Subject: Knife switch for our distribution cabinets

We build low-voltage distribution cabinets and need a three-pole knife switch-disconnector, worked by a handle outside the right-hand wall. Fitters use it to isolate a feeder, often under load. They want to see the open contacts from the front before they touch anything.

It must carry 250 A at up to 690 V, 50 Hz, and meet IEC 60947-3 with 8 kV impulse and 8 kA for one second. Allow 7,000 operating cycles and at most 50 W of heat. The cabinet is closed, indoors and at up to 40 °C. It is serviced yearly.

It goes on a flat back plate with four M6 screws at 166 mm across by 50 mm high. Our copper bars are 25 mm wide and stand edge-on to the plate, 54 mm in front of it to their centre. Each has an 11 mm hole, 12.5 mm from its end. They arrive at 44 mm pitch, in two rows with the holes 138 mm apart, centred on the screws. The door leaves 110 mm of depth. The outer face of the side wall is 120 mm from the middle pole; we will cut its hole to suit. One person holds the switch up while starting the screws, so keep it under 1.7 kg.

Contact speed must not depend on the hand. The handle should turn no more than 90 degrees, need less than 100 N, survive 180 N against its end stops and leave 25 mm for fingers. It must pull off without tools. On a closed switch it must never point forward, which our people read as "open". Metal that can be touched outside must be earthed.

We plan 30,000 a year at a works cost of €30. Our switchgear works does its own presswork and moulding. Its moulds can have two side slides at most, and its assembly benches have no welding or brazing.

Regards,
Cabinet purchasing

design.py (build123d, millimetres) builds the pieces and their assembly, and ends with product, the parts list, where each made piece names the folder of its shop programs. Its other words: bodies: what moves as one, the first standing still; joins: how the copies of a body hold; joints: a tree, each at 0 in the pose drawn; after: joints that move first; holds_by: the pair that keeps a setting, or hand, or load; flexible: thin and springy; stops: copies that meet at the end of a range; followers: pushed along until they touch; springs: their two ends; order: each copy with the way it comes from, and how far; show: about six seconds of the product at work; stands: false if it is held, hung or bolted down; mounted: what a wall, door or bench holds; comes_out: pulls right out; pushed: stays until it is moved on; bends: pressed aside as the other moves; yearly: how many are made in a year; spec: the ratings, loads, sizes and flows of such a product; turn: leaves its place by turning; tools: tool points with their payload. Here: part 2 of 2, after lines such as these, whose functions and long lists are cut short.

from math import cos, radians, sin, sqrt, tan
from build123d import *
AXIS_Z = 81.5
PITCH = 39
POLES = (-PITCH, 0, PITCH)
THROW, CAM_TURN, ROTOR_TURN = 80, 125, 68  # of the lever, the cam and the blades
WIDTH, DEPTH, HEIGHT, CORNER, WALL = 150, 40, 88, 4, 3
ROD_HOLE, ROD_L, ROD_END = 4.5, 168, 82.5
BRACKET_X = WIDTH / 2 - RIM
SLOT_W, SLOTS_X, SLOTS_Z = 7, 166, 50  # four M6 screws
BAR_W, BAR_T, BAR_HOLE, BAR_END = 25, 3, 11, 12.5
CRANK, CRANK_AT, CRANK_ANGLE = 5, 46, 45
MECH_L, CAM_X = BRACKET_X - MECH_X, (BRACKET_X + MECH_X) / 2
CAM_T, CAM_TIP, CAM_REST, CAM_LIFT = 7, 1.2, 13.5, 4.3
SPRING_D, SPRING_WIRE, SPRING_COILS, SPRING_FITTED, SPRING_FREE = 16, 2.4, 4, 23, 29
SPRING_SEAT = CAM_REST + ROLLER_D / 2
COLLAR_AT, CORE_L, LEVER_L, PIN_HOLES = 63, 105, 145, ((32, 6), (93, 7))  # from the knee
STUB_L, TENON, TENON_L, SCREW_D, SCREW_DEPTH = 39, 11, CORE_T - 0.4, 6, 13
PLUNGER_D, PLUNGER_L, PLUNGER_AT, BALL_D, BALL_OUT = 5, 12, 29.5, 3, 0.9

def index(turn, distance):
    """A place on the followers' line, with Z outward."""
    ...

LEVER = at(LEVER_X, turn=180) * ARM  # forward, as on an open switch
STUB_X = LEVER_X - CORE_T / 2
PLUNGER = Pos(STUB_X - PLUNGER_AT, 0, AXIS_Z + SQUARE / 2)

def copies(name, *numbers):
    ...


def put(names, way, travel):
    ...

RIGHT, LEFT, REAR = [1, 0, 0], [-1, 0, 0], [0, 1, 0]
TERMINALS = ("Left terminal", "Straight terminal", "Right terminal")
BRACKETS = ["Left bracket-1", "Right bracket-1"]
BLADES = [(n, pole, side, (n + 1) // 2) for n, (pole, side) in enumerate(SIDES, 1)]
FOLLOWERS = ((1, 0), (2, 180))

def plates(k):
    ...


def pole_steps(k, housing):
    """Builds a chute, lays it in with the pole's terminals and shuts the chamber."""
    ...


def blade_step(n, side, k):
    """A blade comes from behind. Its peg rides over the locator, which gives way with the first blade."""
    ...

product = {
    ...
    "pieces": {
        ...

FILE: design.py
        "Plunger body": {"bought": "ball plunger M5 x 12, slot, steel, 6 to 12 N", "material": "mild steel", "finish": "blackened steel", "grams": 1.4,
                         "threads": [{"male": True, "d": PLUNGER_D, "pitch": 0.8, "from": [0, 0, -PLUNGER_L], "to": [0, 0, 0]}]},
        "Plunger ball": {"bought": "ball plunger M5 x 12, slot, steel, 6 to 12 N", "material": "hardened steel", "finish": "hardened steel", "grams": 0.1},
        "Rivet": {"bought": "RIVET 2x2"},
        "Tie rod": {"bought": f"ROD M4x{ROD_L}", "finish": "yellow zinc"},
        "Washer": {"bought": "ISO7089 M4", "finish": "yellow zinc"},
        "Spring washer": {"bought": "spring lock washer M4, DIN 127 B, 4.1 x 7.6 x 0.9", "material": "zinc steel", "finish": "yellow zinc", "grams": 0.2},
        "Nut": {"bought": "ISO4032 M4", "finish": "yellow zinc"},
        "Earth bolt": {"bought": "ISO4017 M6x16", "finish": "yellow zinc"},
        "Earth washer": {"bought": "ISO7089 M6", "finish": "yellow zinc"},
        "Earth spring washer": {"bought": "spring lock washer M6, DIN 127 B, 6.1 x 11.8 x 1.6", "material": "zinc steel", "finish": "yellow zinc", "grams": 0.9},
        "Earth nut": {"bought": "ISO4032 M6", "finish": "yellow zinc"},
    },
    "bodies": {  # each locator floats sideways with its blades, and each leaf's heels stay on the rotor
        "frame": ["Left housing-1"],
        "shaft": ["Driver-1", "Pivot pin-1", "Extension tube-1", "Shim-1"],
        "cam": ["Index cam-1"],
        "rotor": ["Rotor-1", *copies("Locator", 1, 2, 3)],
        "lever": ["Lever-1", "Lever core-1", "Lever stub-1", "Hub washer-1", "Hub screw-1", "Plunger body-1"],
        "ball": ["Plunger ball-1"],
        **{f"blade {n}": [f"Blade-{n}", f"Contact leaf-{n}"] for n, *_ in BLADES},
        **{f"follower {n}": [f"Follower-{n}", f"Roller axle-{n}"] for n, _ in FOLLOWERS},
        **{f"roller {n}": [f"Roller-{n}"] for n, _ in FOLLOWERS},
    },
    "joins": [
        ["Extension tube-1", "Driver-1", "crimp"],  # four flutes on the square post, two pips in its holes
        ["Pivot pin-1", "Driver-1", "press"],
        ["Bush-1", "Right bracket-1", "press"],
        ["Lever-1", "Lever core-1", "overmould"],
        *[[screw, "Lever stub-1", "glue"] for screw in ("Hub screw-1", "Plunger body-1")],  # thread lock
        *[[f"Contact leaf-{n}", f"Blade-{n}", "snap"] for n, *_ in BLADES],  # the tips drop into their seats
        *[[plate, f"Chute cheek-{n}", "stake"] for n, _, _, k in BLADES for plate in (f"End plate-{k}", *plates(k))],
    ],
    "joints": [
        {"name": "throw", "type": "hinge", "on": "frame", "moves": "shaft", "at": [BRACKET_X, 0, AXIS_Z], "axis": LEFT, "range": [0, THROW],
         "holds_by": ["Roller-1", "Index cam-1"]},
        # Past its peak the springs turn the cam on through its play in the driver, and then press the driver on its stop.
        {"name": "snap", "type": "hinge", "on": "shaft", "moves": "cam", "at": [CAM_X, 0, AXIS_Z], "axis": LEFT, "range": [0, CAM_TURN - THROW],
         "after": {"throw": THROW}, "holds_by": ["Roller-2", "Index cam-1"]},
        {"name": "contacts", "type": "hinge", "on": "frame", "moves": "rotor", "at": [0, 0, AXIS_Z], "axis": LEFT, "range": [0, ROTOR_TURN]},
        # The lever points forward on the open switch, and is lifted to close. Its square stub can't turn in the tube, and the key admits it only as drawn;
        # so a closed switch never takes its lever forward or down. The hand holds it only while it is out: plugged in, the ball catches behind a flute
        {"name": "unplug", "type": "slide", "on": "shaft", "moves": "lever", "at": [STUB_X, 0, AXIS_Z], "axis": RIGHT,
         "range": [0, STUB_L], "comes_out": True, "holds_by": "hand"},
        {"name": "catch", "type": "slide", "on": "lever", "moves": "ball", "at": PLUNGER.position, "axis": [0, 0, -1], "range": [0, BALL_OUT]},
        *[{"name": f"spread {n}", "type": "slide", "on": "rotor", "moves": f"blade {n}", "at": [pole, 0, AXIS_Z], "axis": [side, 0, 0], "range": [0, 0.6]}
          for n, pole, side, _ in BLADES],
        *[{"name": f"index {n}", "type": "slide", "on": "frame", "moves": f"follower {n}", "at": index(turn, CAM_REST).position,
           "axis": index(turn, 0).z_axis.direction, "range": [0, CAM_LIFT + 0.3]} for n, turn in FOLLOWERS],
        *[{"name": f"roll {n}", "type": "hinge", "on": f"follower {n}", "moves": f"roller {n}", "at": index(turn, CAM_REST).position, "axis": RIGHT}
          for n, turn in FOLLOWERS],
    ],
    "stops": [*[{"joint": "throw", "at": end, "between": ["Driver-1", "Right housing-1"]} for end in (0, THROW)],
              *[{"joint": "snap", "at": end, "between": ["Index cam-1", "Driver-1"]} for end in (0, CAM_TURN - THROW)],
              *[{"joint": "contacts", "at": end, "between": ["Rotor-1", "Left housing-1"]} for end in (0, ROTOR_TURN)],
              {"joint": "unplug", "at": 0, "between": ["Lever stub-1", "Extension tube-1"]}],
    "followers": [
        {"joint": "contacts", "between": ["Rotor-1", "Index cam-1"], "pushed": True},
        {"joint": "catch", "between": ["Plunger ball-1", "Extension tube-1"], "toward": -1},
        *[{"joint": f"spread {n}", "between": [f"Blade-{n}", *copies(TERMINALS[k - 1], 1, 2), f"Locator-{k}"], "toward": -1} for n, _, _, k in BLADES],
        *[{"joint": f"index {n}", "between": [f"Roller-{n}", "Index cam-1"], "toward": -1} for n, _ in FOLLOWERS],
    ],
    "bends": [[f"Contact leaf-{n}", "Rotor-1"] for n, *_ in BLADES],
    "springs": [{"copy": f"Index spring-{n}", "from": [f"follower {n}", index(turn, SPRING_SEAT).position],
                 "to": ["frame", index(turn, SPRING_SEAT + SPRING_FITTED).position]} for n, turn in FOLLOWERS],
    "order": [
        {"group": "drive", "steps": [{"put": ["Right bracket-1"]}, put(["Bush-1"], RIGHT, 10), put(["Driver-1"], LEFT, 30), put(["Pivot pin-1"], LEFT, 30),
                                     *[put([name], RIGHT, 30) for name in ("Wave washer-1", "Shim-1", "Extension tube-1")]]},
        {"group": "lever", "steps": [{"put": ["Lever core-1"]}, put(["Lever-1"], RIGHT, 20),  # it is moulded round the core
                                     put(["Lever stub-1"], LEFT, 15), put(["Hub washer-1"], RIGHT, 45), put(["Hub screw-1"], RIGHT, 55),
                                     put(["Plunger body-1", "Plunger ball-1"], [0, 0, -1], 30)]},
        {"put": ["Left bracket-1"]}, put(["Left housing-1"], RIGHT, 20),
        *pole_steps(1, "Middle housing-1"), *pole_steps(2, "Middle housing-2"),
        put(["Rotor-1"], RIGHT, WIDTH), *pole_steps(3, "Right housing-1"),
        put(["Index cam-1"], RIGHT, 30),
        *[{"group": f"axle {n}", "steps": [{"put": [f"Roller-{n}"]}, put([f"Roller axle-{n}"], RIGHT, 15)]} for n, _ in FOLLOWERS],
        *[{"group": f"index {n}", "steps": [{"put": [f"Follower-{n}"]}, put([f"@axle {n}"], -index(turn, 0).z_axis.direction, 15),
                                            put([f"Index spring-{n}"], index(turn, 0).z_axis.direction, 15)]} for n, turn in FOLLOWERS],
        # A jig centres the cam and squeezes both springs; cam, followers and contacts are greased.
        put(["@index 1", "@index 2"], RIGHT, 30), put(["@drive"], RIGHT, 30),
        put(copies("Tie rod", 1, 2), LEFT, ROD_L + 10),
        *[put(copies(name, *numbers), way, 20) for numbers, way in (((1, 2), LEFT), ((3, 4), RIGHT)) for name in ("Washer", "Spring washer", "Nut")],
        *[{**put([f"Locator-{k}"], REAR, 70), "turn": {"at": [pole, 0, AXIS_Z], "axis": REAR, "angle": 45}} for k, pole in enumerate(POLES, 1)],
        *[blade_step(n, side, k) for n, _, side, k in BLADES],
        put(copies("Contact leaf", *range(1, 7)), REAR, 75),
        put(["Earth bolt-1"], LEFT, 20), *[put([f"Earth {name}-1"], RIGHT, 20) for name in ("washer", "spring washer", "nut")],
        put(["@lever"], RIGHT, 45),
    ],
    "show": [{"move": {"unplug": STUB_L}, "seconds": 0.7}, {"move": {"unplug": 0}, "seconds": 0.7},
             {"move": {"throw": THROW}, "seconds": 1.4}, {"move": {"snap": CAM_TURN - THROW}, "seconds": 0.15}, {"move": {"throw": THROW}, "seconds": 0.7},
             {"move": {"throw": 27}, "seconds": 1.1}, {"move": {"snap": 0}, "seconds": 0.15}, {"move": {"throw": 0}, "seconds": 0.5}],
    "stands": False,
    "mounted": BRACKETS,
    "spec": {
        "volts": 690, "amps": 250, "hz": 50, "ka": 8, "bil_kv": 8, "watts_lost": 45, "cooling": "AN", "ip": 0, "grams": 1500,
        "mates": [*[[f"{name}-{n}", "bar end 25", [side * (PITCH + CRANK) + BAR_T / 2, 0, z], RIGHT]
                    for side, name in enumerate(TERMINALS, -1) for n, z in ((1, 2 * AXIS_Z - BAR_END), (2, BAR_END))],
                  *[[bracket, f"holes {SLOTS_Z}"] for bracket in BRACKETS]],  # two open slots in each foot
        "swap": {"pull": RIGHT, "grip": "Lever-1", "release": "catch", "live": True, "tools": False},  # a pull of 5 N frees the catch
        "loads": [{"on": "Lever-1", "newtons": 180, "way": [0, 0, -1], "at": (LEVER * Pos(LEVER_L - 15, 0, 0)).position},
                  {"joint": "throw", "newton_metres": 25}],  # a hand's full force on the grip, and its torque on the driver's stops
    },
}
